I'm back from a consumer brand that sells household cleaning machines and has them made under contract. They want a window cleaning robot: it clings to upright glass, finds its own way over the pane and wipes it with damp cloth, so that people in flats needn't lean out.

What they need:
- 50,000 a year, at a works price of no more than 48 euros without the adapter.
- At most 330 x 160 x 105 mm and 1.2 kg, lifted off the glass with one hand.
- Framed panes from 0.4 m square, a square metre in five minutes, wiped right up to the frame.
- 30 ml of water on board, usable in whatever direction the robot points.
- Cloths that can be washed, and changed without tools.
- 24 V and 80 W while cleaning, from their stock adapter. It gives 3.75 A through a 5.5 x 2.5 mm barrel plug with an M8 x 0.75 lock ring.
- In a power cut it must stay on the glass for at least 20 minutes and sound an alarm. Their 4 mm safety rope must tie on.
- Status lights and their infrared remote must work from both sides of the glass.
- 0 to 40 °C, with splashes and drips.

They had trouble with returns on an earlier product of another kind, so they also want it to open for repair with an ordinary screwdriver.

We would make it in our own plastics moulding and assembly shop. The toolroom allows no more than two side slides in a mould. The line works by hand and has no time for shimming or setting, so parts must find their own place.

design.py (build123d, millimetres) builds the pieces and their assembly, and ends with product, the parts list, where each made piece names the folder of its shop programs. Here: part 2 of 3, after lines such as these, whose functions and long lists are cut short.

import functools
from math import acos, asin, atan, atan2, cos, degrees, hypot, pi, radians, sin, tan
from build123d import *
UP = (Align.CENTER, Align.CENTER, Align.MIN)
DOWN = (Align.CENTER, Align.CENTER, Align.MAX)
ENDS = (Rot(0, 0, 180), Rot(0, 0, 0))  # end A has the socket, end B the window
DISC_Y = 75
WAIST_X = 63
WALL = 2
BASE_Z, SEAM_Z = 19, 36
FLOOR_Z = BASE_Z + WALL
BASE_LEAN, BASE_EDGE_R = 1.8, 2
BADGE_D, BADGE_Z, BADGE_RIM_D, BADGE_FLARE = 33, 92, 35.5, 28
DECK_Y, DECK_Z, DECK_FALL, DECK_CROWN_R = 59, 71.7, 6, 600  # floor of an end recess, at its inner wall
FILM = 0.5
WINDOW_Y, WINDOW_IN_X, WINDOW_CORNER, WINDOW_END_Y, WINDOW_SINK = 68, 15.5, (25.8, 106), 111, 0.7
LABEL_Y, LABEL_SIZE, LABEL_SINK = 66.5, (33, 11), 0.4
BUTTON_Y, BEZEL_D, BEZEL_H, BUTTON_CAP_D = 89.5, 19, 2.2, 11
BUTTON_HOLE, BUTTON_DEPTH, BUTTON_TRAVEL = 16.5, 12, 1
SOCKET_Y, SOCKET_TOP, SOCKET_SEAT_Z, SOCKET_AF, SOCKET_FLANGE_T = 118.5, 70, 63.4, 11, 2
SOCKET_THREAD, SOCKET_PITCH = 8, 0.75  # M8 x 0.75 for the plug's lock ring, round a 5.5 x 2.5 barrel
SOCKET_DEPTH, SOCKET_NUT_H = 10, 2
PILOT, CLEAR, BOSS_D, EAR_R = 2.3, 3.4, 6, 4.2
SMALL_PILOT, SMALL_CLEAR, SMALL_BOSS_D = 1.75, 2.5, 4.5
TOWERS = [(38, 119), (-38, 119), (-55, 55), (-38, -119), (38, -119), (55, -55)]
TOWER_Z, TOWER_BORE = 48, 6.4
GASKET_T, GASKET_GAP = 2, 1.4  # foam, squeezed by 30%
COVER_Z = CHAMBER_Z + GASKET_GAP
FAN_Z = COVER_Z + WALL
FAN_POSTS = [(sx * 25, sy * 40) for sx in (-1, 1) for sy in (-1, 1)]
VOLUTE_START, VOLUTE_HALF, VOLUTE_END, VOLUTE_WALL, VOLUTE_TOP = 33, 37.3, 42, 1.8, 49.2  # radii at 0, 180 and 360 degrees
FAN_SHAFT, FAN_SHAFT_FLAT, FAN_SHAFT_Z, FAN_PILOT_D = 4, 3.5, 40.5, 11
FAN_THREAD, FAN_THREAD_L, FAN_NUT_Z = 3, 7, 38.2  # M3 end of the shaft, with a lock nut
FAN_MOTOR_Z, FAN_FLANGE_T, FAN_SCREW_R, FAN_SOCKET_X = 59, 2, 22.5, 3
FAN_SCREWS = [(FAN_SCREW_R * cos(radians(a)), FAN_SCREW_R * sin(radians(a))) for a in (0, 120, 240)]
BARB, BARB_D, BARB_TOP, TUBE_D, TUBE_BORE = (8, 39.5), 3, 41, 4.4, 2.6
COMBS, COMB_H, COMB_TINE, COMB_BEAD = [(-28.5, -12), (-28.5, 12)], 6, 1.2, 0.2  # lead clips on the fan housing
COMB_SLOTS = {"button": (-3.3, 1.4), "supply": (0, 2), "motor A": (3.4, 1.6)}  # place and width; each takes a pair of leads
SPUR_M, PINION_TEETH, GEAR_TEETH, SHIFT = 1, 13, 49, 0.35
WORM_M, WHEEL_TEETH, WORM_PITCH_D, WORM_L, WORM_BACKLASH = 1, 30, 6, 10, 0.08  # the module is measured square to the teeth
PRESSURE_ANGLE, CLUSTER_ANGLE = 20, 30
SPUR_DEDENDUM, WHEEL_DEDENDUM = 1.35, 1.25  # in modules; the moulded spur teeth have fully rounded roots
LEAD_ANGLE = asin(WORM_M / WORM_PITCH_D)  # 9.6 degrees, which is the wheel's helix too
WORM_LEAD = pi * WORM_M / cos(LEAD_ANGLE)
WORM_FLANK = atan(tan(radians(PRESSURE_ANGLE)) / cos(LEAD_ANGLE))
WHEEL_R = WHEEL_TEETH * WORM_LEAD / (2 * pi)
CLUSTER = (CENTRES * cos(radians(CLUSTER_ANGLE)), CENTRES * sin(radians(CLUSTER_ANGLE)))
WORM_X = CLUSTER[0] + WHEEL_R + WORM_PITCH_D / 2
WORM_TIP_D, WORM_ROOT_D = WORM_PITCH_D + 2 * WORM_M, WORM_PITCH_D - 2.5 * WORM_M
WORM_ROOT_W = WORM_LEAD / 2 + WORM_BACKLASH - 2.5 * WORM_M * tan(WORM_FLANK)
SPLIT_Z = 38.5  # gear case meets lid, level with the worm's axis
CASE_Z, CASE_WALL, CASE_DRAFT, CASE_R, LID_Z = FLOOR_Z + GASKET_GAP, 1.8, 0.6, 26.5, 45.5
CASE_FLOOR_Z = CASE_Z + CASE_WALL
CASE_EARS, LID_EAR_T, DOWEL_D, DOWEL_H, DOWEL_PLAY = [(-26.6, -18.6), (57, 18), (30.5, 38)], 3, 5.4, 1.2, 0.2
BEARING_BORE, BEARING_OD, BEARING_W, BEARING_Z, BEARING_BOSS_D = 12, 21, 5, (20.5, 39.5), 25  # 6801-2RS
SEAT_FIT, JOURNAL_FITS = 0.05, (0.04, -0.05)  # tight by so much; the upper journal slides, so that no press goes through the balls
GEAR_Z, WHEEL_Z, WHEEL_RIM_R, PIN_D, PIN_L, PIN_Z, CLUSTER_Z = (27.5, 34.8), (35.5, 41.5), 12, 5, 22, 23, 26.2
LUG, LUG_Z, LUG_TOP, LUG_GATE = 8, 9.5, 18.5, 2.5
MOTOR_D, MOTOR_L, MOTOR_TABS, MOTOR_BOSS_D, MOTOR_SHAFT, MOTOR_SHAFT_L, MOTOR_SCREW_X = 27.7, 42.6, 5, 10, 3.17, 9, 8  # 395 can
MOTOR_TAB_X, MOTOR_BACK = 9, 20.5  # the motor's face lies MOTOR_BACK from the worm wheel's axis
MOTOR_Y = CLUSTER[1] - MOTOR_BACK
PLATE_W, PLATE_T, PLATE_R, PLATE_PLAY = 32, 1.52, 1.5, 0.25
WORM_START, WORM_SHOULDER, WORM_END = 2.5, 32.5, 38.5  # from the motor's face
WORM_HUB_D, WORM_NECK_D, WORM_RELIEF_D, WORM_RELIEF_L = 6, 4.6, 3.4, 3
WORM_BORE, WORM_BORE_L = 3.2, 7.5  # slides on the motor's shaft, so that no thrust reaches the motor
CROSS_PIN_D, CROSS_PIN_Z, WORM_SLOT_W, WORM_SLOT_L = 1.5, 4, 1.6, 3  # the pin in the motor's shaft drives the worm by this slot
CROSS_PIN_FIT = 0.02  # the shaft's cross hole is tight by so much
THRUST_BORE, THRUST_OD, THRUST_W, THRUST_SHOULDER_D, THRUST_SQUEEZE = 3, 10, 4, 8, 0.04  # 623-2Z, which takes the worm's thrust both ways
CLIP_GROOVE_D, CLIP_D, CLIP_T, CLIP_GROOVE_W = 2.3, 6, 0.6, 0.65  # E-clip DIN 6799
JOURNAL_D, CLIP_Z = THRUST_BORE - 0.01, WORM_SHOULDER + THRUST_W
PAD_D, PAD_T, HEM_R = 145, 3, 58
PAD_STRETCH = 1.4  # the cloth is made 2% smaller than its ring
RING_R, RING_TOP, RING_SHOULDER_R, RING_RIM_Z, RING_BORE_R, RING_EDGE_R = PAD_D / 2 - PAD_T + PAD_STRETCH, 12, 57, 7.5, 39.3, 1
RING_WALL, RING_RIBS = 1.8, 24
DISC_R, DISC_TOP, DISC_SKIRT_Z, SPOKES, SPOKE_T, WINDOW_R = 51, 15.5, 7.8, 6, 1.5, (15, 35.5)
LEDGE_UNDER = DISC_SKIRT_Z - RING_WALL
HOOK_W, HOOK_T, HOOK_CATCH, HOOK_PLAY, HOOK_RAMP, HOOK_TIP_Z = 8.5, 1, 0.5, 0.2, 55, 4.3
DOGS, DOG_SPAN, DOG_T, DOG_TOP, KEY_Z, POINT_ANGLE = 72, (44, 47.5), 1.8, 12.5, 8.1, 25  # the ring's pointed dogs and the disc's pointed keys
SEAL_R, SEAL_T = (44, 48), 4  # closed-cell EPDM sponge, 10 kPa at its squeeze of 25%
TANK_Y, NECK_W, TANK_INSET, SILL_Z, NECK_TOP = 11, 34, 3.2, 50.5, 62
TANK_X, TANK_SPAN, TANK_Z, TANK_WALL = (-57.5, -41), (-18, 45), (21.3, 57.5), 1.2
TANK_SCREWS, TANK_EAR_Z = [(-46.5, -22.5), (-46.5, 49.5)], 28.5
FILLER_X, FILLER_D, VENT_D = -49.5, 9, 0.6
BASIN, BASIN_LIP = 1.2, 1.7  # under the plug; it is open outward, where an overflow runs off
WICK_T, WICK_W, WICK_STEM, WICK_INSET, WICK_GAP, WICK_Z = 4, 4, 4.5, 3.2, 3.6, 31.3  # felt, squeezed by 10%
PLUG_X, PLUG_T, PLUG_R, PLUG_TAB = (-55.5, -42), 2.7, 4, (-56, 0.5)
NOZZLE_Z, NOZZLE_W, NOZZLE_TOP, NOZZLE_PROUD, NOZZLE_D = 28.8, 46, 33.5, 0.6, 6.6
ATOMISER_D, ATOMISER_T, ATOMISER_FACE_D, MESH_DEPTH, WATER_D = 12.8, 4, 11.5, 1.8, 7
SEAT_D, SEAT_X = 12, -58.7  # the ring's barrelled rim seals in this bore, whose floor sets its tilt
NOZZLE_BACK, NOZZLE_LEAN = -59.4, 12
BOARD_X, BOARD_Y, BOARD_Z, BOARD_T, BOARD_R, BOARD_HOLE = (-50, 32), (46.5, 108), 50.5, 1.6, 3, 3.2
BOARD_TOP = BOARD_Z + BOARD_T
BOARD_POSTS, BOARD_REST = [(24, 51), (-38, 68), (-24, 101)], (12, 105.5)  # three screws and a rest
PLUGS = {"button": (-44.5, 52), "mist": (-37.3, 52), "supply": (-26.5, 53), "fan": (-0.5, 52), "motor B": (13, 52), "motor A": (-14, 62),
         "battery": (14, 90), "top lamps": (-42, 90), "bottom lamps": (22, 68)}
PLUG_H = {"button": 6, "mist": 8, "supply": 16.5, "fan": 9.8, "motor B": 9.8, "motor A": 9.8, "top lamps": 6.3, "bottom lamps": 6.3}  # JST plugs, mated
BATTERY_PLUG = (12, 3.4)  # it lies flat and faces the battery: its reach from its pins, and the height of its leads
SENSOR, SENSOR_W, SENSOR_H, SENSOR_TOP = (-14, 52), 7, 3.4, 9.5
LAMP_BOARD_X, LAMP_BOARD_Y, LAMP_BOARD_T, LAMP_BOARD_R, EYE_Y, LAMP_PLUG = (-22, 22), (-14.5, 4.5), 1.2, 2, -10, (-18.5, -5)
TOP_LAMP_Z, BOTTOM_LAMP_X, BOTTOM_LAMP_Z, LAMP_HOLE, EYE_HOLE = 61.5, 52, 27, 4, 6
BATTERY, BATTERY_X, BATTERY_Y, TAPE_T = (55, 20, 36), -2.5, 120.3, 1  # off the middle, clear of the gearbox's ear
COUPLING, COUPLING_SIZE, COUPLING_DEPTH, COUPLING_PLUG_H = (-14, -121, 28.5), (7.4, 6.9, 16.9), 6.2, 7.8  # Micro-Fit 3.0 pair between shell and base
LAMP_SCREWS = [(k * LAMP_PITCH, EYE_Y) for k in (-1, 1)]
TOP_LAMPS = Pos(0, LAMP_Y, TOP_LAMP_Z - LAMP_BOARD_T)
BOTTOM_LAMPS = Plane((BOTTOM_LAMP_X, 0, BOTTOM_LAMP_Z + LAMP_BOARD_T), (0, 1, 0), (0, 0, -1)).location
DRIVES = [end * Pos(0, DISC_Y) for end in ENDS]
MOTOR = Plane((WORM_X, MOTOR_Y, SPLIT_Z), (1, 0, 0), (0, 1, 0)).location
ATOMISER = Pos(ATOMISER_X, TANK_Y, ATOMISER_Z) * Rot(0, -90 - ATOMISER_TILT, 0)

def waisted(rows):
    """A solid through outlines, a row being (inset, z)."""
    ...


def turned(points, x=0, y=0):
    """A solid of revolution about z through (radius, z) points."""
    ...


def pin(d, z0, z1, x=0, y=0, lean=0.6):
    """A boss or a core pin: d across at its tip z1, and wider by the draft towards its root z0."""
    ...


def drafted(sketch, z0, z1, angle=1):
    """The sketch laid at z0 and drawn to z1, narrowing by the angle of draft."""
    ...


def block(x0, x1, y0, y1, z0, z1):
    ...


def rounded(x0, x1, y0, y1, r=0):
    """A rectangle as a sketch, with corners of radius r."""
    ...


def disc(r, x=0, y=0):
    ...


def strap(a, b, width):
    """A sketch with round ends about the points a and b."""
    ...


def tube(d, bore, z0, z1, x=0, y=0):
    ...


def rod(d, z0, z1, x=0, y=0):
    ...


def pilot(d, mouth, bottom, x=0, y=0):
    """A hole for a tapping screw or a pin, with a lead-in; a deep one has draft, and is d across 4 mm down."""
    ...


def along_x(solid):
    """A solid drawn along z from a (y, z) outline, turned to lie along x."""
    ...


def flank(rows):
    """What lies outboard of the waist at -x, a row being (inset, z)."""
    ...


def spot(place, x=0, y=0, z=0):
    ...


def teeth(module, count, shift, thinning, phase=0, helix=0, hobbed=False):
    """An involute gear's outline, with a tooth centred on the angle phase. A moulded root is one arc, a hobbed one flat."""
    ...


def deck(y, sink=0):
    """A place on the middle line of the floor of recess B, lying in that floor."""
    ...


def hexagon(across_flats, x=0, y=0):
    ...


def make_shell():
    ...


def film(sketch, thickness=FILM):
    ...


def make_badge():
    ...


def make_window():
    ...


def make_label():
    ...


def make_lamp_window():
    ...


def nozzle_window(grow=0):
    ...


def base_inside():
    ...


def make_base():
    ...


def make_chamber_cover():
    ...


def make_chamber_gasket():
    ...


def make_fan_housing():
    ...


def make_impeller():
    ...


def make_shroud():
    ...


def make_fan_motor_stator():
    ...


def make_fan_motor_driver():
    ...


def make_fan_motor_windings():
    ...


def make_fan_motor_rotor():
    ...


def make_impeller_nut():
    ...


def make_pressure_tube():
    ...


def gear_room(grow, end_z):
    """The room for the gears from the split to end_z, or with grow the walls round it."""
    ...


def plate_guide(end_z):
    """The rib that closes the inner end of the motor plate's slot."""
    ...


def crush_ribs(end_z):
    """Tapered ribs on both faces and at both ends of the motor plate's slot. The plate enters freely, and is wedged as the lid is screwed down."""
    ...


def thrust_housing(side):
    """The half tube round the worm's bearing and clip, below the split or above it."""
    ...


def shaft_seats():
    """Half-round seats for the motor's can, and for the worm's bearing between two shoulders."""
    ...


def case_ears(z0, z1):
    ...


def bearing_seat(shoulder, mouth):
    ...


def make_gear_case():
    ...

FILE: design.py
def make_gear_lid():
    top = LID_Z + CASE_WALL
    with BuildPart() as lid:
        add([gear_room(CASE_WALL, top), thrust_housing(1), case_ears(SPLIT_Z, SPLIT_Z + LID_EAR_T)])
        add(gear_room(0, LID_Z), mode=Mode.SUBTRACT)
        add([plate_guide(LID_Z + 0.5), *crush_ribs(LID_Z)])
        for angle in (90, 150, 210, 270, 330):
            add(Rot(0, 0, angle) * drafted(rounded(BEARING_OD / 2 + 1, CASE_R + 0.5, -0.6, 0.6), BEARING_Z[1] + 1, LID_Z + 0.5, -1))
        add(pin(BEARING_BOSS_D - 0.4, LID_Z, BEARING_Z[1], lean=1))
        add(bearing_seat(BEARING_Z[1] + BEARING_W, BEARING_Z[1]), mode=Mode.SUBTRACT)
        add(rod(BEARING_OD - 3, BEARING_Z[1], LID_Z), mode=Mode.SUBTRACT)
        add(pin(PIN_D + 3.6, LID_Z, WHEEL_Z[1] + 0.3, *CLUSTER, 1))
        add(pilot(PIN_D - 0.02, WHEEL_Z[1] + 0.3, LID_Z, *CLUSTER), mode=Mode.SUBTRACT)
        add(shaft_seats(), mode=Mode.SUBTRACT)
        add(pin(DOWEL_D + 0.05, SPLIT_Z, SPLIT_Z + DOWEL_H + 0.15, *CASE_EARS[1], 3), mode=Mode.SUBTRACT)
        # the far dowel's seat is a slot that points at the cluster pin
        far = Pos(*CASE_EARS[0]) * Rot(0, 0, degrees(atan2(CLUSTER[1] - CASE_EARS[0][1], CLUSTER[0] - CASE_EARS[0][0])))
        add(far * drafted(strap((-DOWEL_PLAY, 0), (DOWEL_PLAY, 0), DOWEL_D + 0.1), SPLIT_Z, SPLIT_Z + DOWEL_H + 0.15, 2), mode=Mode.SUBTRACT)
        for x, y in CASE_EARS:
            add(rod(CLEAR, SPLIT_Z, SPLIT_Z + LID_EAR_T, x, y), mode=Mode.SUBTRACT)
    return lid.part


def lug_section(size):
    return rounded(-size / 2, size / 2, -size / 2, size / 2, 1)


def make_output_gear():
    (low, high), (r, upper) = GEAR_Z, [(BEARING_BORE + fit) / 2 for fit in JOURNAL_FITS]
    foot, head = BEARING_Z[0] + BEARING_W, BEARING_Z[1]
    middle, rim = (low + high) / 2, SPUR_M * (GEAR_TEETH / 2 - SPUR_DEDENDUM - SHIFT) - 2.4
    with BuildPart() as gear:
        extrude(Pos(0, 0, low) * teeth(SPUR_M, GEAR_TEETH, -SHIFT, 0.1, CLUSTER_ANGLE + 180 / GEAR_TEETH), high - low, dir=(0, 0, 1))
        add([pin(2 * rim, low, middle - 1.2, lean=2), pin(2 * rim, high, middle + 1.2, lean=2)], mode=Mode.SUBTRACT)
        with PolarLocations(0, 6):
            for z in (low + 0.5, high - 0.5):
                add(drafted(rounded(6, rim + 1, -0.7, 0.7), z, middle, -1))
        add(turned([(0, LUG_TOP), (r - 0.4, LUG_TOP), (r, LUG_TOP + 0.6), (r, foot), (r + 1.1, foot), (r + 1.25, middle), (r + 1.1, head), (upper, head),
                    (upper, head + BEARING_W - 0.6), (upper - 0.4, head + BEARING_W), (0, head + BEARING_W)]))
        add(drafted(lug_section(LUG), LUG_Z, LUG_TOP, -0.6))
        chamfer(gear.edges().group_by(Axis.Z)[0], 0.4)
        add(pin(7, head + BEARING_W, LUG_TOP + 1.2, lean=0.6), mode=Mode.SUBTRACT)
        add(pilot(PILOT, LUG_Z, LUG_TOP - 0.4), mode=Mode.SUBTRACT)
    return gear.part


def cluster_on(wheel):
    """Pinion, hub and web, on the worm wheel or on its blank."""
    low, high = WHEEL_Z
    with BuildPart() as cluster:
        add(wheel)
        extrude(Pos(0, 0, GEAR_Z[0]) * teeth(SPUR_M, PINION_TEETH, SHIFT, 0.06, CLUSTER_ANGLE + 180), low - GEAR_Z[0], dir=(0, 0, 1))
        add(rod(PIN_D + 3.6, CLUSTER_Z, GEAR_Z[0]))
        add(turned([(4.5, high), (4.6, low + 2.2), (WHEEL_RIM_R - 0.1, low + 2.2), (WHEEL_RIM_R, high)]), mode=Mode.SUBTRACT)
        r = PIN_D / 2 + 0.1
        add(turned([(0, CLUSTER_Z), (r + 0.4, CLUSTER_Z), (r, CLUSTER_Z + 0.4), (r, high), (0, high)]), mode=Mode.SUBTRACT)
    return cluster.part


def make_cluster_gear():
    """The wheel's teeth are right-handed, and lie along the worm's thread."""
    low, high = WHEEL_Z
    twist = degrees((high - low) * tan(LEAD_ANGLE) / WHEEL_R)
    section = Pos(0, 0, low) * teeth(WORM_M, WHEEL_TEETH, 0, WORM_BACKLASH, -twist / 2, LEAD_ANGLE, hobbed=True)
    return cluster_on(Solid.extrude_linear_with_rotation(section, (0, 0, low), (0, 0, high - low), twist))


def make_worm():
    """Along z from the motor's face. Right-handed, with a groove facing the wheel at the worm's middle."""
    a, b = MOTOR_BACK - WORM_L / 2, MOTOR_BACK + WORM_L / 2
    hub, tip, root, relief, neck, journal = (d / 2 for d in (WORM_HUB_D, WORM_TIP_D, WORM_ROOT_D, WORM_RELIEF_D, WORM_NECK_D, JOURNAL_D))
    with BuildPart() as groove:
        first = MOTOR_BACK - 2.5 * WORM_LEAD
        with BuildLine():
            Helix(WORM_LEAD, WORM_LEAD, root, center=(0, 0, first))
        with BuildSketch(Plane.XZ):
            near, far = WORM_ROOT_W / 2, WORM_ROOT_W / 2 + (tip + 0.2 - root) * tan(WORM_FLANK)
            Polygon((root, first - near), (tip + 0.2, first - far), (tip + 0.2, first + far), (root, first + near), align=None)
        sweep(is_frenet=True)
    with BuildPart() as worm:
        add(turned([(0, a), (tip - 1, a), (tip, a + 1), (tip, b - 1), (tip - 1, b), (0, b)]).rotate(Axis.Z, 90))
        for k in range(5):
            add(Pos(0, 0, k * WORM_LEAD) * groove.part, mode=Mode.SUBTRACT, clean=False)
        bore, depth = WORM_BORE / 2, WORM_START + WORM_BORE_L
        add(turned([(0, depth + 0.6 * bore), (bore, depth), (bore, WORM_START + 0.3), (bore + 0.3, WORM_START), (hub, WORM_START), (hub, a - WORM_RELIEF_L),
                    (relief, a - WORM_RELIEF_L), (relief, a), (0, a)]), clean=False)
        add(turned([(0, b), (relief, b), (relief, b + WORM_RELIEF_L), (neck, b + WORM_RELIEF_L), (neck, WORM_SHOULDER), (journal, WORM_SHOULDER),
                    (journal, WORM_END - 0.3), (journal - 0.3, WORM_END), (0, WORM_END)]), clean=False)
        add(tube(WORM_NECK_D, CLIP_GROOVE_D, CLIP_Z, CLIP_Z + CLIP_GROOVE_W), mode=Mode.SUBTRACT, clean=False)
        add(block(-WORM_HUB_D, WORM_HUB_D, -WORM_SLOT_W / 2, WORM_SLOT_W / 2, 0, WORM_START + WORM_SLOT_L), mode=Mode.SUBTRACT, clean=False)
    return worm.part


def motor_plate_size():
    """Across, and along the motor's y, which points down in the product."""
    return -PLATE_W / 2, PLATE_W / 2, SPLIT_Z - LID_Z, SPLIT_Z - CASE_FLOOR_Z


MOTOR_PLATE_HOLES = [(0, MOTOR_BOSS_D + 0.1), (-MOTOR_SCREW_X, 2.8), (MOTOR_SCREW_X, 2.8)]


def make_motor_plate():
    with BuildPart() as plate:
        with BuildSketch():
            add(rounded(*motor_plate_size(), PLATE_R))
            for x, d in MOTOR_PLATE_HOLES:
                add(disc(d / 2, x), mode=Mode.SUBTRACT)
        extrude(amount=PLATE_T)
    return plate.part


def make_disc_motor():
    with BuildPart() as motor:
        Cylinder(MOTOR_D / 2, MOTOR_L - 5.5, align=DOWN)
        fillet(motor.edges().group_by(Axis.Z)[-1], 0.9)
        add([rod(MOTOR_D - 1, 5.5 - MOTOR_L, -MOTOR_L), rod(MOTOR_BOSS_D, 2, -MOTOR_L - MOTOR_TABS / 2)])
        add(rod(MOTOR_SHAFT + 0.04, -3, 3), mode=Mode.SUBTRACT)
        for side in (-1, 1):
            add(block(side * MOTOR_TAB_X - 0.2, side * MOTOR_TAB_X + 0.2, -1.4, 1.4, -MOTOR_L, -MOTOR_L - MOTOR_TABS))
            add(rod(2.5, 0, -3.5, side * MOTOR_SCREW_X), mode=Mode.SUBTRACT)
    return motor.part


def make_disc_motor_shaft():
    with BuildPart() as shaft:
        add(rod(MOTOR_SHAFT, -2.9, MOTOR_SHAFT_L))
        chamfer(shaft.edges().group_by(Axis.Z)[-1], 0.3)
        add(along_x(rod(CROSS_PIN_D - CROSS_PIN_FIT, -MOTOR_SHAFT, MOTOR_SHAFT, 0, CROSS_PIN_Z)), mode=Mode.SUBTRACT)
    return shaft.part


def make_cross_pin():
    with BuildPart() as dowel:
        Cylinder(CROSS_PIN_D / 2, WORM_HUB_D, align=UP)
        chamfer(dowel.edges().filter_by(GeomType.CIRCLE), 0.15)
    return dowel.part


def make_worm_clip():
    with BuildPart() as clip:
        with BuildSketch():
            Circle(CLIP_D / 2)
            Circle(CLIP_GROOVE_D / 2, mode=Mode.SUBTRACT)
            add(rounded(0, CLIP_D, -0.97, 0.97), mode=Mode.SUBTRACT)
        extrude(amount=CLIP_T)
    return clip.part


def inner_ring(bore, rim, width):
    with BuildPart() as ring:
        add(tube(rim, bore, 0, width))
    return ring.part


def outer_ring(d, shield, rim, width):
    """With its shields, which lie 0.3 below its faces."""
    with BuildPart() as ring:
        add(turned([(rim / 2, 0.3), (shield / 2, 0.3), (shield / 2, 0), (d / 2, 0), (d / 2, width), (shield / 2, width), (shield / 2, width - 0.3), (rim / 2, width - 0.3)]))
    return ring.part


def make_thrust_inner():
    return inner_ring(THRUST_BORE, 5.2, THRUST_W)


def make_thrust_outer():
    return outer_ring(THRUST_OD, 8.2, 5.3, THRUST_W)


def make_bearing_inner():
    return inner_ring(BEARING_BORE, 14.9, BEARING_W)


def make_bearing_outer():
    return outer_ring(BEARING_OD, 18.2, 15, BEARING_W)


def make_cluster_pin():
    with BuildPart() as dowel:
        Cylinder(PIN_D / 2, PIN_L, align=UP)
        chamfer(dowel.edges().filter_by(GeomType.CIRCLE), 0.5)
    return dowel.part


GEARBOX_GASKET_D = (BEARING_BOSS_D + 0.4, BEARING_BOSS_D + 9)


def make_gearbox_gasket():
    with BuildPart() as gasket:
        add(tube(*GEARBOX_GASKET_D[::-1], 0, GASKET_T))
    return gasket.part


# Disc, ring and pad

def make_disc_seal():
    with BuildPart() as seal:
        add(tube(2 * SEAL_R[1], 2 * SEAL_R[0], 0, SEAL_T))
    return seal.part


def make_slip_film():
    with BuildPart() as ring:
        add(tube(2 * SEAL_R[1], 2 * SEAL_R[0], 0, FILM))
    return ring.part


def hook_width():
    return drafted(rounded(30, 50, -HOOK_W / 2, HOOK_W / 2), DISC_TOP, 0, 3)


def hook_back():
    """A hook's outer face from its root to its barb's crest. The six ramps under the ring's ledge let go at a straight pull of 70 N, or 20 N at the rim."""
    r, slope = RING_BORE_R - HOOK_PLAY, tan(radians(HOOK_RAMP))
    return [(r - 0.12, DISC_TOP), (r, LEDGE_UNDER + HOOK_PLAY / slope), (RING_BORE_R + HOOK_CATCH, LEDGE_UNDER - HOOK_CATCH / slope)]


def hook_slot():
    """The blade of the mould that forms the ramp. Its slot lies inside the seal."""
    back = hook_back()
    r, z = back[-1]
    return turned([*back, (r + 1.4, z), (r + 2.2, DISC_TOP)]) & hook_width()


def hook():
    back = hook_back()
    (r, _), (crest, z) = back[1], back[2]
    return turned([*back, (crest - 0.02, z - 0.3), (r, HOOK_TIP_Z), (r - HOOK_T, HOOK_TIP_Z), (r - HOOK_T - 0.3, DISC_TOP)]) & hook_width()


def pointed(thickness, root, tip, span):
    """A radial key, upright where it drives and roofed at its tip, so that ring and disc find each other from any angle."""
    half, land = thickness / 2, 0.1
    eaves = tip - (half - land) / tan(radians(POINT_ANGLE)) * (1 if tip > root else -1)
    with BuildPart() as key:
        with BuildSketch(Plane.YZ.offset(span[0] - 1)):
            Polygon((-half - 0.04, root), (half + 0.04, root), (half, eaves), (land, tip), (-land, tip), (-half, eaves), align=None)
        extrude(amount=span[1] - span[0] + 2)
        add(drafted(rounded(*span, -thickness, thickness), root, tip, 1), mode=Mode.INTERSECT)
    return key.part


def make_drive_disc():
    under = DISC_TOP - WALL
    with BuildPart() as wheel:
        add(turned([(0, under), (DISC_R - WALL - 0.15, under), (DISC_R - WALL, DISC_SKIRT_Z), (DISC_R - 0.4, DISC_SKIRT_Z), (DISC_R - 0.15, DISC_SKIRT_Z + 0.8),
                    (DISC_R, DISC_TOP), (0, DISC_TOP)]))
        with BuildSketch(Plane.XY.offset(under)) as windows:
            Circle(WINDOW_R[1])
            Circle(WINDOW_R[0], mode=Mode.SUBTRACT)
            with PolarLocations(DISC_R / 2, SPOKES):
                Rectangle(DISC_R, 6, mode=Mode.SUBTRACT)
            fillet(windows.vertices(), 3)
        extrude(amount=WALL, mode=Mode.SUBTRACT)
        # the spokes hold the cloth off the windows, and twelve keys drive the ring by its dogs
        with PolarLocations(0, SPOKES):
            add(drafted(rounded(5, RING_BORE_R - 1, -SPOKE_T / 2, SPOKE_T / 2), LEDGE_UNDER, under, -0.6))
            add(drafted(rounded(5, DOG_SPAN[0], -SPOKE_T / 2 + 0.1, SPOKE_T / 2 - 0.1), KEY_Z + 2, under, -0.6))
        with PolarLocations(0, 2 * SPOKES):
            add(pointed(SPOKE_T, under, KEY_Z, (DOG_SPAN[0] - 0.8, DISC_R - 1)))
        with PolarLocations(0, SPOKES, 180 / SPOKES):
            add(hook_slot(), mode=Mode.SUBTRACT)
            add(hook())
        add([pin(LUG + 6, DISC_TOP, LUG_Z - WALL, lean=1), pin(LUG + 6, DISC_TOP, LUG_TOP - 1, lean=1)])
        add(drafted(lug_section(LUG + 0.1), LUG_Z, LUG_TOP, -0.6), mode=Mode.SUBTRACT)
        add(drafted(lug_section(LUG + 0.2), LUG_TOP - 1.5, LUG_TOP, -35), mode=Mode.SUBTRACT)
        add(rod(CLEAR, 0, LUG_Z), mode=Mode.SUBTRACT)  # the square lug carries the torque; the screw only keeps the disc on
        with GridLocations(2 * LUG_GATE, 2 * LUG_GATE, 2, 2):  # room for the gate on the lug's end
            add(pin(2.5, LUG_Z, LUG_Z - 0.6, lean=10), mode=Mode.SUBTRACT)
    return wheel.part


def wrapped(radius, grow=0):
    """What the cloth wraps, out to the radius, or with grow the cloth's outside."""
    slope = (RING_TOP - RING_RIM_Z) / (radius - RING_SHOULDER_R)
    r, lift = radius + grow, grow * hypot(1, slope)
    with BuildPart() as body:
        with BuildSketch(Plane.XZ) as section:
            Polygon((0, PAD_T - grow), (r, PAD_T - grow), (r, RING_RIM_Z + lift - slope * grow), (RING_SHOULDER_R, RING_TOP + lift), (0, RING_TOP + lift), align=None)
            rim = section.vertices().group_by(Axis.X)[-1].sort_by(Axis.Y)
            fillet(rim[0], RING_EDGE_R + grow)
            fillet(section.vertices().group_by(Axis.X)[-1].sort_by(Axis.Y)[-1], 3 + grow)
        revolve(axis=Axis.Z)
    return body.part


def make_pad_ring():
    """Its flat land, 19 wide, presses the cloth on the glass and is the seal there. Nothing pierces the ledge, which seals on the disc's skirt."""
    well, back, top = DISC_R + 0.15, PAD_T + WALL, RING_TOP + 1
    with BuildPart() as pockets:
        add(turned([(well + RING_WALL, top), (well + RING_WALL + 0.15, back), (RING_R - RING_WALL - 0.1, back), (RING_R - RING_WALL + 0.1, top)]))
        with PolarLocations(0, RING_RIBS):  # the hem is drawn over these ribs, so that the cloth can't slip round
            add(drafted(rounded(well, RING_R, -0.5, 0.5), top, back, -0.6), mode=Mode.SUBTRACT)
    with BuildPart() as ring:
        add(wrapped(RING_R))
        add(pockets.part, mode=Mode.SUBTRACT)
        add(turned([(0, PAD_T), (well - 0.1, PAD_T), (well - 0.3, LEDGE_UNDER), (RING_BORE_R, LEDGE_UNDER), (RING_BORE_R, DISC_SKIRT_Z - 0.6), (RING_BORE_R + 0.35, DISC_SKIRT_Z),
                    (well, DISC_SKIRT_Z), (well + 0.15, RING_TOP - 0.6), (well + 0.6, RING_TOP), (0, RING_TOP)]), mode=Mode.SUBTRACT)
        with PolarLocations(0, DOGS, 180 / DOGS):
            add(pointed(DOG_T, DISC_SKIRT_Z, DOG_TOP, DOG_SPAN))
    return ring.part


def make_pad():
    with BuildPart() as pad:
        add([wrapped(RING_R - PAD_STRETCH, PAD_T), rod(2 * (HEM_R + PAD_T), RING_TOP, RING_TOP + PAD_T - 0.2)])  # the elastic hem closes over the ring's shoulder and holds the pad on
        add([wrapped(RING_R - PAD_STRETCH), rod(2 * HEM_R, PAD_T + 1, 20)], mode=Mode.SUBTRACT)
    return pad.part


# Tank and nozzle

def tank_outline(grow=0):
    """The tank seen along x, as (y, z). Inside, the neck is lower by the basin."""
    with BuildSketch() as plan:
        add(rounded(TANK_SPAN[0] - grow, TANK_SPAN[1] + grow, TANK_Z[0] - grow, TANK_Z[1] + grow, 3 + grow))
        add(rounded(TANK_Y - NECK_W / 2 - grow, TANK_Y + NECK_W / 2 + grow, SILL_Z, NECK_TOP + grow - (BASIN if grow < 0 else 0), 2 + grow))
    return plan.sketch


@functools.cache
def tank_body(wall=0):
    """The tank as one solid, or with wall the room for the water."""
    face = [(TANK_INSET + wall, 40), (TANK_INSET + wall, 58.6 - wall / 2), (TANK_INSET + 7.2 + wall, 65 - wall / 2)]
    half = NECK_W / 2 - wall - 0.25
    with BuildPart() as body:
        add(along_x(drafted(tank_outline(-wall), TANK_X[1], TANK_X[0] + wall, 0.8)))
        add(along_x(drafted(rounded(TANK_Y - half, TANK_Y + half, SILL_Z + 0.2 + wall, NECK_TOP - wall - 0.25 - (BASIN if wall else 0), 1.75 - wall), TANK_X[0] + wall + 1, -WAIST_X, 0.8)))
        add(flank(face), mode=Mode.SUBTRACT)
    return body.part


def ear_slot(x, y):
    """The slot for a tank screw, open the way that the core draws."""
    low, high = TANK_EAR_Z - 1, TANK_EAR_Z + WALL + 1
    return rod(CLEAR, low, high, x, y) + along_x(drafted(rounded(y - CLEAR / 2, y + CLEAR / 2, low, high), x, TANK_X[1], -3))


def tank_ears():
    with BuildPart() as ears:
        for (x, y), edge in zip(TANK_SCREWS, TANK_SPAN):
            out = 1 if y > edge else -1
            add(along_x(drafted(rounded(edge - out, y + out * EAR_R, TANK_EAR_Z - 0.04, TANK_EAR_Z + WALL + 0.04), TANK_X[1], x - 3.5, 0.55)))
            add(ear_slot(x, y), mode=Mode.SUBTRACT)
    return ears.part


def atomiser_seat():
    """The pin that forms the seat with its sloping floor, and the way for the water behind it."""
    z, r = spot(ATOMISER, z=ATOMISER_T / 2)[2], SEAT_D / 2
    bore = along_x(turned([(0, TANK_X[1]), (r - 0.12, TANK_X[1]), (r + 0.04, SEAT_X + 0.5), (r + 0.45, SEAT_X), (0, SEAT_X)], TANK_Y, z))
    water = along_x(pin(WATER_D - 0.1, SEAT_X, TANK_X[1], TANK_Y, WICK_Z))
    return (bore & ATOMISER * rod(4 * r, 0, 2 * r)) + (water & ATOMISER * rod(4 * r, -TANK_WALL, 2 * r))


def atomiser_boss():
    """A collar outside the wall, and a boss inside it that slopes like the seat's floor."""
    z, d = spot(ATOMISER, z=ATOMISER_T / 2)[2], SEAT_D + 2 * TANK_WALL
    foot = drafted(rounded(TANK_Y - 5, TANK_Y + 5, TANK_Z[0], z), TANK_X[0] + 0.5, TANK_X[1], 2)
    boss = along_x(pin(d, TANK_X[0] + 0.5, TANK_X[1], TANK_Y, z, 2) + foot) & tank_body(0.5) & ATOMISER * rod(2 * d, -TANK_WALL, d)
    return [along_x(pin(d, TANK_X[0] + 0.5, SEAT_X, TANK_Y, z, 2)), boss]


def make_tank():
    half = NECK_W / 2 - BASIN_LIP - 1
    with BuildPart() as tank:
        add(tank_body())
        add(tank_body(TANK_WALL), mode=Mode.SUBTRACT)
        add([tank_ears(), *atomiser_boss()])
        add(atomiser_seat(), mode=Mode.SUBTRACT)
        add(along_x(drafted(rounded(TANK_Y - half, TANK_Y + half, NECK_TOP - BASIN, NECK_TOP + 3, 0.8), TANK_X[1] - BASIN_LIP, -WAIST_X, -0.8)), mode=Mode.SUBTRACT)
        add(rod(FILLER_D, NECK_TOP - 5, NECK_TOP + 1, FILLER_X, TANK_Y), mode=Mode.SUBTRACT)
    return tank.part


def make_tank_lid():
    with BuildPart() as lid:
        add(along_x(drafted(tank_outline(), TANK_X[1], TANK_X[1] + TANK_WALL, 1)))
        add(along_x(drafted(tank_outline(-TANK_WALL - 0.15), TANK_X[1], TANK_X[1] - 1.2, 3) - drafted(rounded(TANK_SPAN[0] + 2.9, TANK_SPAN[1] - 2.9, TANK_Z[0] + 2.9, TANK_Z[1] - 2.9, 1), TANK_X[1], TANK_X[1] - 1.2, -3)
                    - drafted(rounded(TANK_Y - NECK_W / 2 + 2.9, TANK_Y + NECK_W / 2 - 2.9, SILL_Z, NECK_TOP - BASIN - 2.9, 0.5), TANK_X[1], TANK_X[1] - 1.2, -3)))  # tongue
        for side in (-1, 1):  # two ribs grip the wick
            z = WICK_Z + side * (WICK_GAP + 0.9) / 2
            add(along_x(drafted(strap((TANK_SPAN[0] + 8, z), (TANK_SPAN[1] - 8, z), 0.9), TANK_X[1], TANK_X[1] - 3, 1)))
    return lid.part


def make_wick():
    """Its bar lies along the lid and its stem presses on the mesh, so that it is wet whichever way up the robot works."""
    mesh, bar = spot(ATOMISER, z=MESH_DEPTH)[0] - 0.2, TANK_X[1] - WICK_W
    with BuildPart() as wick:
        with BuildSketch():
            add([rounded(bar, TANK_X[1], TANK_SPAN[0] + WICK_INSET, TANK_SPAN[1] - WICK_INSET), rounded(mesh, bar, TANK_Y - WICK_STEM / 2, TANK_Y + WICK_STEM / 2)])
        extrude(amount=WICK_T)
    return wick.part


def make_tank_plug():
    """The underside of its flap is z = 0."""
    half = NECK_W / 2
    with BuildPart() as plug:
        with BuildSketch() as flap:
            add(rounded(*PLUG_X, TANK_Y - half, TANK_Y + half))
            fillet(flap.vertices().group_by(Axis.X)[-1], PLUG_R)
            add(strap((PLUG_X[0] + 4, PLUG_TAB[1]), PLUG_TAB, 7))  # pull tab
        extrude(amount=PLUG_T)
        chamfer(plug.edges().group_by(Axis.Z)[-1], 0.8)
        r = FILLER_D / 2 + 0.3
        bead = -BASIN - TANK_WALL - 0.1  # springs out under the tank's wall
        add(turned([(r - 1.8, 0), (r + 0.8, 0), (r + 0.8, -BASIN), (r, -BASIN), (r, bead), (r + 0.4, bead - 0.4), (r + 0.4, bead - 1), (r - 0.7, bead - 2.9), (r - 1.8, bead - 2.9)], FILLER_X, TANK_Y))
        add(pin(VENT_D, PLUG_T, 0, FILLER_X, TANK_Y, 1), mode=Mode.SUBTRACT)  # lets air in, and is too fine to let water out
    return plug.part


def make_atomiser():
    """A piezo mesh disc in its silicone ring; the wet side is z = 0."""
    r = ATOMISER_FACE_D / 2
    with BuildPart() as atomiser:
        with BuildSketch(Plane.XZ):
            with BuildLine():
                Polyline((r, ATOMISER_T), (2.6, ATOMISER_T), (2, 2.4), (0, 2.4), (0, MESH_DEPTH), (WATER_D / 2, MESH_DEPTH), (WATER_D / 2, 0), (r, 0))
                ThreePointArc((r, 0), (ATOMISER_D / 2, ATOMISER_T / 2), (r, ATOMISER_T))
            make_face()
        revolve(axis=Axis.Z)
    return atomiser.part


def behind_nozzle_face(inset=0):
    return waisted([(BASE_LEAN - NOZZLE_PROUD + inset, BASE_Z), (inset - NOZZLE_PROUD, SEAM_Z)])


def nozzle_bore():
    """A cone that leans with the spray as far as its pin can still draw."""
    mouth = Pos(-WAIST_X, TANK_Y, NOZZLE_Z) * Rot(0, -90 - NOZZLE_LEAN, 0)
    r = lambda z: NOZZLE_D / 2 + z * tan(radians(NOZZLE_LEAN + 1.5))
    return mouth * turned([(0, -6), (r(-6), -6), (r(3), 3), (0, 3)])


def make_nozzle_plate():
    back = TANK_X[0] - 0.1
    with BuildPart() as plate:
        add(along_x(drafted(nozzle_window(), NOZZLE_BACK, -WAIST_X - 4, 0.6)))
        add(behind_nozzle_face(), mode=Mode.INTERSECT)
        add(along_x(drafted(nozzle_window(-1.3), NOZZLE_BACK, -WAIST_X - 4, 1)) & behind_nozzle_face(1.6), mode=Mode.SUBTRACT)
        add(along_x(pin(NOZZLE_D + 2, -WAIST_X - 1, NOZZLE_BACK, TANK_Y, NOZZLE_Z, 1)) & behind_nozzle_face(0.8))
        add(nozzle_bore(), mode=Mode.SUBTRACT)
        # two flanges lie behind the wall, and the tank behind them
        for side in (-1, 1):
            y = TANK_Y + side * NOZZLE_W / 2
            flange = block(back, -WAIST_X, y - side * 1.2, y + side * 1.6, FLOOR_Z + 1.8, NOZZLE_TOP - 1.6)
            add(flange & waisted([(inset + 0.1, z) for inset, z in base_inside()]))
    return plate.part


# Electrical parts

def make_main_board():
    """About the axis of disc B."""
    with BuildPart() as board:
        with BuildSketch():
            add(rounded(*BOARD_X, BOARD_Y[0] - DISC_Y, BOARD_Y[1] - DISC_Y, BOARD_R))
            with Locations(*[(x, y - DISC_Y) for x, y in BOARD_POSTS]):
                Circle(BOARD_HOLE / 2, mode=Mode.SUBTRACT)
        extrude(amount=BOARD_T)
    return board.part


def make_indicator_board():
    with BuildPart() as board:
        with BuildSketch():
            add(rounded(*LAMP_BOARD_X, *LAMP_BOARD_Y, LAMP_BOARD_R))
            with Locations(*LAMP_SCREWS):
                Circle(SMALL_CLEAR / 2, mode=Mode.SUBTRACT)
        extrude(amount=LAMP_BOARD_T)
    return board.part


def make_pressure_sensor():
    with BuildPart() as sensor:
        Box(SENSOR_W, SENSOR_W, SENSOR_H, align=UP)
        add(turned([(0, SENSOR_H), (BARB_D / 2, SENSOR_H), (BARB_D / 2, SENSOR_TOP - 0.5), (BARB_D / 2 - 0.3, SENSOR_TOP), (0, SENSOR_TOP)]))
        add(rod(1, SENSOR_H, SENSOR_TOP), mode=Mode.SUBTRACT)
    return sensor.part


def make_battery():
    with BuildPart() as pack:
        Box(*BATTERY, align=UP)
        fillet(pack.edges(), 2)
    return pack.part


def tape_outline():
    return rounded(-BATTERY[0] / 2 + 3, BATTERY[0] / 2 - 3, -BATTERY[1] / 2 + 2.5, BATTERY[1] / 2 - 2.5, 1)


def make_battery_tape():
    return film(tape_outline(), TAPE_T)


def make_button_body():
    """The bezel's underside is z = 0."""
    r, cap = BUTTON_HOLE / 2 - 0.25, BUTTON_CAP_D / 2 + 0.15
    with BuildPart() as body:
        add(turned([(0, -BUTTON_DEPTH), (r - 1, -BUTTON_DEPTH), (r, -BUTTON_DEPTH + 1), (r, 0), (BEZEL_D / 2, 0), (BEZEL_D / 2, 0.6), (cap + 1.3, BEZEL_H), (cap, BEZEL_H),
                    (cap, -1), (cap + 1, -1), (cap + 1, -2 - BUTTON_TRAVEL), (0, -2 - BUTTON_TRAVEL)]))
        barb = turned([(r - 0.5, -WALL - 0.1), (r + 0.65, -WALL - 0.1), (r - 0.1, -WALL - 5), (r - 0.5, -WALL - 5)])
        add(barb & block(-10, 10, -1.5, 1.5, -10, 0))
        for side in (-1, 1):
            add(block(side * 3 - 0.25, side * 3 + 0.25, -1.4, 1.4, -BUTTON_DEPTH, -BUTTON_DEPTH - 3.5))
    return body.part


def make_button_cap():
    r = BUTTON_CAP_D / 2
    with BuildPart() as cap:
        add(turned([(0, -2), (r + 1, -2), (r + 1, -1), (r, -1), (r, BEZEL_H + 1), (0, BEZEL_H + 1)]))
        fillet(cap.edges().group_by(Axis.Z)[-1], 0.8)
    return cap.part


def make_socket():
    """The underside of its flange is z = 0. The flange lies in the shell's hexagon, so that the plug's lock ring can't turn it."""
    top = SOCKET_TOP - SOCKET_SEAT_Z
    with BuildPart() as socket:
        extrude(hexagon(SOCKET_AF), SOCKET_FLANGE_T, dir=(0, 0, 1))
        add(rod(SOCKET_THREAD, -SOCKET_DEPTH, top))
        rims = socket.edges().group_by(Axis.Z)
        chamfer(rims[0] + rims[-1], 0.4)
        add(tube(5.7, 2.5, top - 9.5, top), mode=Mode.SUBTRACT)
        add(rod(2.6, top - 1.5, top), mode=Mode.SUBTRACT)
        for turn in (0, 90):
            add(Rot(0, 0, turn) * block(-5, 5, -0.6, 0.6, top - 1, top), mode=Mode.SUBTRACT)
        for side in (-1, 1):
            add(block(side * 2.5 - 0.25, side * 2.5 + 0.25, -1.2, 1.2, -SOCKET_DEPTH, -SOCKET_DEPTH - 4))
    return socket.part


def make_socket_nut():
    with BuildPart() as nut:
        extrude(hexagon(SOCKET_AF), SOCKET_NUT_H, dir=(0, 0, 1))
        Cylinder(SOCKET_THREAD / 2, SOCKET_NUT_H, align=UP, mode=Mode.SUBTRACT)
    return nut.part


def coupling_outline(grow=0):
    x, y = (size / 2 + grow for size in COUPLING_SIZE[:2])
    return rounded(-x, x, -y, y, max(grow, 0))

def make_harness_socket():
    width, _, height = COUPLING_SIZE
    with BuildPart() as socket:
        extrude(coupling_outline(), height, dir=(0, 0, 1))
        add(drafted(coupling_outline(-0.6), height, height - COUPLING_DEPTH, 0), mode=Mode.SUBTRACT)
        add(block(-width / 2 - 1.2, -width / 2, -1, 1, height - 3.5, height - 2))  # catch of the latch
    return socket.part


def make_harness_plug():
    """Its shoulder is z = 0."""
    x = COUPLING_SIZE[0] / 2
    with BuildPart() as plug:
        extrude(coupling_outline(), COUPLING_PLUG_H, dir=(0, 0, 1))
        add(drafted(coupling_outline(-0.65), 0, 0.2 - COUPLING_DEPTH, 0))
        add([block(-x - 2.2, -x, -1.7, 1.7, 1, 2.5), block(-x - 2.2, -x - 1.3, -1.7, 1.7, -4.8, COUPLING_PLUG_H - 1), block(-x - 1.3, -x - 0.4, -1.7, 1.7, -4.8, -3.55)])  # latch
    return plug.part


def pan_screw(d, length, head_d, head_h, point):
    with BuildPart() as screw:
        tip = [(d / 10, -length), (d / 2, 0.8 * d - length)] if point else [(d / 2 - 0.3, -length), (d / 2, 0.3 - length)]
        add(turned([(0, -length), *tip, (d / 2, 0), (head_d / 2, 0), (head_d / 2, head_h), (0, head_h)]))
        fillet(screw.edges().group_by(Axis.Z)[-1], head_h / 2)
        for turn in (0, 90):
            add(Rot(0, 0, turn) * block(-d / 2, d / 2, -d / 8, d / 8, head_h / 3, head_h), mode=Mode.SUBTRACT)
    return screw.part


def make_screw():
    return pan_screw(2.9, 9.5, 5.5, 2.4, True)


def make_long_screw():
    return pan_screw(2.9, 13, 5.5, 2.4, True)


def make_small_screw():
    return pan_screw(2.2, 6.5, 4.2, 1.8, True)


def make_motor_screw():
    return pan_screw(2.5, 4, 5, 2.1, False)


def lead(d, colour, start, *way):
    """A lead through points of the body; start and the last point come with their directions."""
    *middle, end = way
    points = [Vector(start[0]), *map(Vector, middle), Vector(end[0])]
    turns = [((b - a).normalized() + (c - b).normalized()).normalized() for a, b, c in zip(points, points[1:], points[2:])]
    return {"d": d, "finish": f"{colour} plastic", "through": [["body", list(p), list(t)] for p, t in zip(points, [start[1], *turns, end[1]])]}


def over(name, x=0, y=0, rise=0):
    """A place above a mated plug of the main board."""
    return PLUGS[name][0] + x, PLUGS[name][1] + y, BOARD_TOP + PLUG_H[name] + rise


def plug(name, x=0):
    """A lead's way straight down into its plug."""
    return over(name, x, 0, 0.3), ((PLUGS[name][0] + x, PLUGS[name][1], BOARD_TOP + 1), (0, 0, -1))


def through_combs(name, s):
    """The pair lies one above the other in its slot."""
    offset, width = COMB_SLOTS[name]
    z = VOLUTE_TOP + VOLUTE_WALL + 0.15 + width * (1 + s / 2)
    return [(x + offset, y + step, z) for x, y in COMBS for step in (-3, 3)]


def harness():
    """Socket and button share one pigtail, which folds into the bay at end A. It and the top lamps' lead let the shell stand open beside the base to be plugged in."""
    leads = []
    tab_y = DISC_Y + MOTOR_Y - MOTOR_L - MOTOR_TABS + 1
    socket_z = SOCKET_SEAT_Z - SOCKET_DEPTH - 2.5
    cx, cy, foot = COUPLING
    head = foot + COUPLING_SIZE[2] + COUPLING_PLUG_H
    for s, colour in ((-1, "red"), (1, "black")):
        x = cx + 1.5 * s
        leads += [
            lead(1.8, colour, ((2.5 * s, -SOCKET_Y - 1, socket_z), (0, -1, -0.3)), (2 + 1.5 * s, -125.5, 44), (3 + 1.2 * s, -125, 33), (4 + 1.2 * s, -117, 26), (4 + 1.2 * s, -109, 33), (3 + 1.2 * s, -108, 47),
                 (-4 + s, -108.5 - s, 57), (x + 0.5, cy + 5, head + 6), (x, cy - 1.5, head + 0.3), ((x, cy - 1.5, head - 1), (0, 0, -1))),
            lead(1.1, colour, (spot(BUTTON, 3 * s, 1, -BUTTON_DEPTH - 2.5), (0, -1, 0)), (6 - s, -100, 53), (12 - s, -111, 47), (14 - 0.8 * s, -113, 33), (15 - 0.8 * s, -119, 28), (14 - 0.8 * s, -124, 35),
                 (12 - s, -121, 50), (3, -112 - s, 57), (x + 3, cy + 8, head + 4), (x, cy + 4.5, head + 3.6), (x, cy + 1.5, head + 0.3), ((x, cy + 1.5, head - 1), (0, 0, -1))),
            lead(1.8, colour, ((x, cy - 1.5, foot + 1), (0, 0, -1)), (x, cy - 1.5, foot - 0.3), (x, cy + 0.3, foot - 4.5), (x, cy + 4.5, foot - 6.2), (x, cy + 8.7, foot - 4.5), (x, cy + 10.5, foot), (x, cy + 11, 45), (x, cy + 18, 51.5), (x - 3, -70, 51),
                 (-25 + 1.2 * s, -42, 53), *through_combs("supply", s), (-27 + s, 27, 60), (-25 + 1.3 * s, 39, 72), over("supply", 2 * s, -6.5, 6.8), *plug("supply", 2 * s)),
            lead(1.1, colour, ((x, cy + 1.5, foot + 1), (0, 0, -1)), (x, cy + 1.5, foot - 0.3), (x, cy + 2.6, foot - 2.9), (x, cy + 5.2, foot - 4), (x, cy + 7.8, foot - 2.9), (x, cy + 8.8, foot), (x, cy + 9, 46), (x - 2, cy + 17, 53.5), (-22 + 0.7 * s, -70, 53),
                 (-30 + 0.7 * s, -42, 55), *through_combs("button", s), (-34 + 0.6 * s, 29, 57), (-40 + 0.7 * s, 41, 60.5), over("button", 0.5 + 0.75 * s, -3.8, 3.8), *plug("button", 0.75 * s)),
            lead(1.4, colour, ((-WORM_X + MOTOR_TAB_X * s, -tab_y, SPLIT_Z + 1), (0, 0, 1)), (-44 + 7 * s, -26 - 2 * s, 54), (-35 + 3 * s, -29 - 2 * s, 60), (-26.3, -22, 56.5 + s), *through_combs("motor A", s),
                 (-22 + 0.8 * s, 34, 62), (-20 + 0.8 * s, 49, 66), over("motor A", -1.5 + 1.25 * s, -4.6, 4.9), *plug("motor A", 1.25 * s)),
            lead(1.4, colour, ((WORM_X + MOTOR_TAB_X * s, tab_y, SPLIT_Z + 1), (0, 0, 1)), (43 + 7 * s, 25, 52), (30 + s, 34, 60), over("motor B", 3 + 1.25 * s, -5, 5.5), *plug("motor B", 1.25 * s)),
            lead(0.9, colour, (spot(ATOMISER, 4.6 + 0.5 * s, 2, ATOMISER_T - 0.1), (-0.3, 1, 0.4)), (-60, 20, 37.5 + s), (-59.3, 32, 42 + s), (-59.6, 43.5, 47 + s), (-53, 48, 54 + s),
                 (-44 + s, 45.5, 60), over("mist", -2 + s, -3, 3.6), *plug("mist", s)),
        ]
    for k, colour in enumerate(("red", "black", "yellow", "blue")):
        x = (k - 1.5) * 2.5
        leads.append(lead(1.4, colour, ((FAN_SOCKET_X + 0.7 * x, 17, FAN_MOTOR_Z + 2), (0, 1, 0)), (0.7 * x, 33, 63), over("fan", 0.9 * x, -5.5, 5.5), *plug("fan", x)))
    for k, colour in enumerate(("white", "black", "red")):
        x, z = PLUGS["battery"][0] + (k - 1) * 2.5, FLOOR_Z + TAPE_T + BATTERY[2]
        y, height = PLUGS["battery"][1] + BATTERY_PLUG[0], BOARD_TOP + BATTERY_PLUG[1]
        leads.append(lead(1.4, colour, ((x, BATTERY_Y - 3, z), (0, -1, 0.8)), (x, BATTERY_Y - 7.2, z + 1.5), (x, y + 0.5, height), ((x, PLUGS["battery"][1] + 2, height), (0, -1, 0))))
    for k, colour in enumerate(("blue", "green", "red", "yellow", "black", "white")):
        s = k - 2.5
        top, bottom = (spot(place, LAMP_PLUG[0] - 1, LAMP_PLUG[1] - s, LAMP_BOARD_T + 1.5) for place in (TOP_LAMPS, BOTTOM_LAMPS))
        leads += [
            lead(0.7, colour, (top, (-1, 0, 0)), (-27, top[1] + 1, 63.5), (-42, top[1] + 8, 62), (-55 + 0.8 * s, 97 - s / 2, 52), (-56 + 0.8 * s, 95, 38), (-56 + 0.8 * s, 87, 31), (-56 + 0.8 * s, 80, 38),
                 (-55 + 0.8 * s, 79, 54), over("top lamps", s - 4, -5, 3.8), *plug("top lamps", s)),
            lead(0.7, colour, (bottom, (0, -1, 0)), (bottom[0], -26, 26), (bottom[0], -32, 35), (bottom[0] + 2, -22, 52), (bottom[0] + 3, 10, 56), (42 + s, 46, 58),
                 over("bottom lamps", 3 + s, -5, 4), *plug("bottom lamps", s)),
        ]
    return leads


BUTTON = ENDS[0] * deck(BUTTON_Y)

if __name__ == "__main__":
    FLIP = Rot(180, 0, 0)
    screw, long_screw, small_screw, motor_screw = make_screw(), make_long_screw(), make_small_screw(), make_motor_screw()
    gear_case, gear_lid, gearbox_gasket, motor_plate = make_gear_case(), make_gear_lid(), make_gearbox_gasket(), make_motor_plate()
    disc_motor, disc_motor_shaft, cross_pin, worm = make_disc_motor(), make_disc_motor_shaft(), make_cross_pin(), make_worm()
    thrust_inner, thrust_outer, worm_clip = make_thrust_inner(), make_thrust_outer(), make_worm_clip()
    cluster_gear, cluster_pin, output_gear = make_cluster_gear(), make_cluster_pin(), make_output_gear()
    bearing_inner, bearing_outer, indicator_board = make_bearing_inner(), make_bearing_outer(), make_indicator_board()
    disc_seal, slip_film, drive_disc, pad_ring, pad = make_disc_seal(), make_slip_film(), make_drive_disc(), make_pad_ring(), make_pad()
    fan_motor = Pos(0, 0, FAN_MOTOR_Z)

    assembly = Compound(children=[
        Location() * make_base(),  # Base-1
        Location() * make_shell(),  # Shell-1
        Pos(0, 0, BADGE_Z - FILM) * make_badge(),  # Badge-1
        deck(WINDOW_Y, WINDOW_SINK) * make_window(),  # Indicator window-1
        ENDS[0] * deck(LABEL_Y, LABEL_SINK) * make_label(),  # Label-1
        Pos(BOTTOM_LAMP_X + EYE_Y / 2, 0, BASE_Z) * make_lamp_window(),  # Lamp window-1
        BUTTON * make_button_body(),  # Power button body-1
        BUTTON * make_button_cap(),  # Power button cap-1
        Pos(0, -SOCKET_Y, SOCKET_SEAT_Z) * make_socket(),  # Power socket-1
        Pos(0, -SOCKET_Y, SOCKET_SEAT_Z - WALL - SOCKET_NUT_H) * make_socket_nut(),  # Socket nut-1
        Pos(*COUPLING) * make_harness_socket(),  # Harness socket-1
        Pos(*COUPLING) * Pos(0, 0, COUPLING_SIZE[2]) * make_harness_plug(),  # Harness plug-1
        Location() * make_tank(),  # Water tank-1
        Location() * make_tank_lid(),  # Tank lid-1
        Pos(0, 0, WICK_Z - WICK_T / 2) * make_wick(),  # Wick-1
        Pos(0, 0, NECK_TOP - 0.1) * make_tank_plug(),  # Tank plug-1
        ATOMISER * make_atomiser(),  # Atomiser-1
        Location() * make_nozzle_plate(),  # Nozzle plate-1
        Location() * make_chamber_cover(),  # Chamber cover-1
        Pos(0, 0, COVER_Z - GASKET_T) * make_chamber_gasket(),  # Chamber gasket-1
        Location() * make_fan_housing(),  # Fan housing-1
        Location() * make_impeller(),  # Impeller-1
        Location() * make_shroud(),  # Impeller shroud-1
        Pos(0, 0, FAN_NUT_Z) * FLIP * make_impeller_nut(),  # Impeller nut-1
        fan_motor * make_fan_motor_stator(),  # Fan motor stator-1
        fan_motor * make_fan_motor_windings(),  # Fan motor windings-1
        fan_motor * make_fan_motor_driver(),  # Fan motor driver-1
        fan_motor * make_fan_motor_rotor(),  # Fan motor rotor-1
        Location() * make_pressure_tube(),  # Pressure tube-1
        Pos(*SENSOR, BOARD_TOP) * make_pressure_sensor(),  # Pressure sensor-1
        Pos(0, DISC_Y, BOARD_Z) * make_main_board(),  # Main board-1
        *[place * indicator_board for place in (TOP_LAMPS, BOTTOM_LAMPS)],  # Indicator board
        Pos(BATTERY_X, BATTERY_Y, FLOOR_Z) * make_battery_tape(),  # Battery tape-1
        Pos(BATTERY_X, BATTERY_Y, FLOOR_Z + TAPE_T) * make_battery(),  # Battery-1
        *[drive * Pos(0, 0, FLOOR_Z) * gearbox_gasket for drive in DRIVES],  # Gearbox gasket
        *[drive * gear_case for drive in DRIVES],  # Gear case
        *[drive * gear_lid for drive in DRIVES],  # Gear lid
        *[drive * MOTOR * disc_motor for drive in DRIVES],  # Disc motor
        *[drive * MOTOR * disc_motor_shaft for drive in DRIVES],  # Disc motor shaft
        *[drive * MOTOR * motor_plate for drive in DRIVES],  # Motor plate
        *[drive * MOTOR * worm for drive in DRIVES],  # Worm
        *[drive * MOTOR * Pos(-WORM_HUB_D / 2, 0, CROSS_PIN_Z) * Rot(0, 90, 0) * cross_pin for drive in DRIVES],  # Cross pin
        *[drive * MOTOR * Pos(0, 0, WORM_SHOULDER) * thrust_inner for drive in DRIVES],  # Worm bearing inner ring
        *[drive * MOTOR * Pos(0, 0, WORM_SHOULDER) * thrust_outer for drive in DRIVES],  # Worm bearing outer ring
        *[drive * MOTOR * Pos(0, 0, CLIP_Z) * worm_clip for drive in DRIVES],  # Worm clip
        *[drive * Pos(*CLUSTER) * cluster_gear for drive in DRIVES],  # Cluster gear
        *[drive * Pos(*CLUSTER, PIN_Z) * cluster_pin for drive in DRIVES],  # Cluster pin
        *[drive * output_gear for drive in DRIVES],  # Output gear
        *[drive * Pos(0, 0, z) * bearing_inner for drive in DRIVES for z in BEARING_Z],  # Bearing inner ring
        *[drive * Pos(0, 0, z) * bearing_outer for drive in DRIVES for z in BEARING_Z],  # Bearing outer ring
        *[drive * Pos(0, 0, DISC_TOP + FILM) * disc_seal for drive in DRIVES],  # Disc seal
        *[drive * Pos(0, 0, DISC_TOP) * slip_film for drive in DRIVES],  # Slip film
        *[drive * drive_disc for drive in DRIVES],  # Drive disc
        *[drive * pad_ring for drive in DRIVES],  # Pad ring
        *[drive * pad for drive in DRIVES],  # Pad
        *[drive * Pos(0, 0, LUG_Z - WALL) * FLIP * screw for drive in DRIVES],  # Disc screw
        *[Pos(x, y, TOWER_Z - WALL) * FLIP * screw for x, y in TOWERS],  # Case screw
        *[Pos(x, y, BOARD_TOP) * screw for x, y in BOARD_POSTS],  # Board screw
        *[Pos(x, y, TANK_EAR_Z + WALL) * screw for x, y in TANK_SCREWS],  # Tank screw
        *[Pos(x, y, FAN_MOTOR_Z + FAN_FLANGE_T) * screw for x, y in FAN_SCREWS],  # Fan motor screw
        *[Pos(x, y, FAN_Z + WALL) * long_screw for x, y in FAN_POSTS],  # Fan screw
        *[drive * Pos(x, y, SPLIT_Z + LID_EAR_T) * long_screw for drive in DRIVES for x, y in CASE_EARS],  # Gearbox screw
        *[place * Pos(x, y) * FLIP * small_screw for place in (TOP_LAMPS, BOTTOM_LAMPS) for x, y in LAMP_SCREWS],  # Indicator screw
        *[drive * MOTOR * Pos(side * MOTOR_SCREW_X, 0, PLATE_T) * motor_screw for drive in DRIVES for side in (-1, 1)],  # Motor screw, thread lock
    ])

    def made(folder, material, finish, **more):
        return {"folder": folder, "material": material, "finish": finish, **more}

    def bought(name, material, finish, grams, **more):
        return {"bought": name, "material": material, "finish": finish, "grams": grams, **more}

    def thread(male, d, pitch, x, z0, z1):
        return {"male": male, "d": d, "pitch": pitch, "from": [x, 0, z0], "to": [x, 0, z1]}

    def copies(name, first, last):
        return [f"{name}-{n}" for n in range(first, last + 1)]

    def put(names, way, travel, **more):
        return {"put": [names] if isinstance(names, str) else names, "from": list(way), "travel": travel, **more}

    ABOVE, BELOW = (0, 0, 1), (0, 0, -1)
    SIDES = [(1, "A", -1), (2, "B", 1)]  # copy, end, and the sign of its y
    DISC_MOTOR = "brushed DC motor 395, 24 V, 9000 rpm, 0.018 N m, 14 W, with suppression capacitors and a cross hole in its shaft"
    FAN_MOTOR = "brushless fan motor 11 to 26 V, 50 W, 1900 rpm/V, 0.019 N m, 22000 rpm, with current-limiting driver, PWM input and speed signal"
    PUSH_BUTTON = "snap-in round push button 16 mm, momentary, 24 V 1 A"
    SOCKET = "DC barrel socket, front-mounting 5.5 x 2.5, M8 x 0.75, 24 V 5 A, with hexagon flange and nut"
    HARNESS = "wire-to-wire connector pair Micro-Fit 3.0, 4 poles, 5 A, keyed and latching"

    def drive_steps(n, sign):
        """A gear motor is built and greased aside, and drops on to its three posts. Wheel and worm go down together, in mesh."""
        bearing = lambda k: [f"Bearing outer ring-{k}", f"Bearing inner ring-{k}"]
        front = (0, sign, 0)
        return [
            {"group": f"worm {n}", "steps": [{"put": [f"Worm-{n}"]}, put([f"Worm bearing outer ring-{n}", f"Worm bearing inner ring-{n}"], front, 10), put(f"Worm clip-{n}", (-sign, 0, 0), 8)]},
            {"group": f"motor {n}", "steps": [{"put": [f"Disc motor-{n}", f"Disc motor shaft-{n}"]}, put(f"Cross pin-{n}", (sign, 0, 0), 10), put(f"Motor plate-{n}", front, 20),
                                              put(copies("Motor screw, thread lock", 2 * n - 1, 2 * n), front, 20), put(f"@worm {n}", front, 20), put(f"Cluster gear-{n}", (-sign, 0, 0), 40)]},
            {"group": f"lid {n}", "steps": [{"put": [f"Gear lid-{n}"]}, put(bearing(2 * n), BELOW, 15)]},
            {"group": f"gear motor {n}", "steps": [{"put": [f"Gear case-{n}"]}, put(bearing(2 * n - 1), ABOVE, 25), put(f"Cluster pin-{n}", ABOVE, 25), put(f"Output gear-{n}", ABOVE, 50),
                                                   put(f"@motor {n}", ABOVE, 40), put(f"@lid {n}", ABOVE, 20)]},
            put(f"@gear motor {n}", ABOVE, 55), put(copies("Gearbox screw", 3 * n - 2, 3 * n), ABOVE, 30),
        ]

    deck_up = lambda sign: (0, sign * sin(radians(DECK_FALL)), cos(radians(DECK_FALL)))
    fan_step = FAN_SHAFT_Z - FAN_MOTOR_Z

    product = {
        "name": "Twin-disc window cleaning robot",
        "yearly": 50000,
        "pieces": {
            "Base": made("base", "ABS", "black plastic"),
            "Shell": made("shell", "ABS", "white plastic"),
            "Badge": made("badge", "PC", "black plastic"),
            "Indicator window": made("indicator_window", "PC", "#101014 plastic"),  # smoked; it passes infrared and the lamps
            "Label": made("label", "PET", "#202020 plastic"),
            "Lamp window": made("lamp_window", "PC", "clear"),
            "Water tank": made("water_tank", "ABS", "#1c6fc4 plastic"),
            "Tank lid": made("tank_lid", "ABS", "#1c6fc4 plastic"),
            "Wick": made("wick", "felt", "white felt"),
            "Tank plug": made("tank_plug", "silicone", "black rubber"),
            "Nozzle plate": made("nozzle_plate", "ABS", "black plastic"),
            "Chamber cover": made("chamber_cover", "ABS", "black plastic"),
            "Chamber gasket": made("chamber_gasket", "foam", "dark grey foam"),
            "Fan housing": made("fan_housing", "ABS", "dark grey plastic"),
            "Impeller": made("impeller", "PA6-GF30", "light grey plastic"),
            "Impeller shroud": made("impeller_shroud", "PA6-GF30", "light grey plastic"),
            "Main board": made("main_board", "FR4", "green"),
            "Indicator board": made("indicator_board", "FR4", "green"),
            "Battery tape": made("battery_tape", "foam", "white foam"),
            "Gearbox gasket": made("gearbox_gasket", "foam", "dark grey foam"),
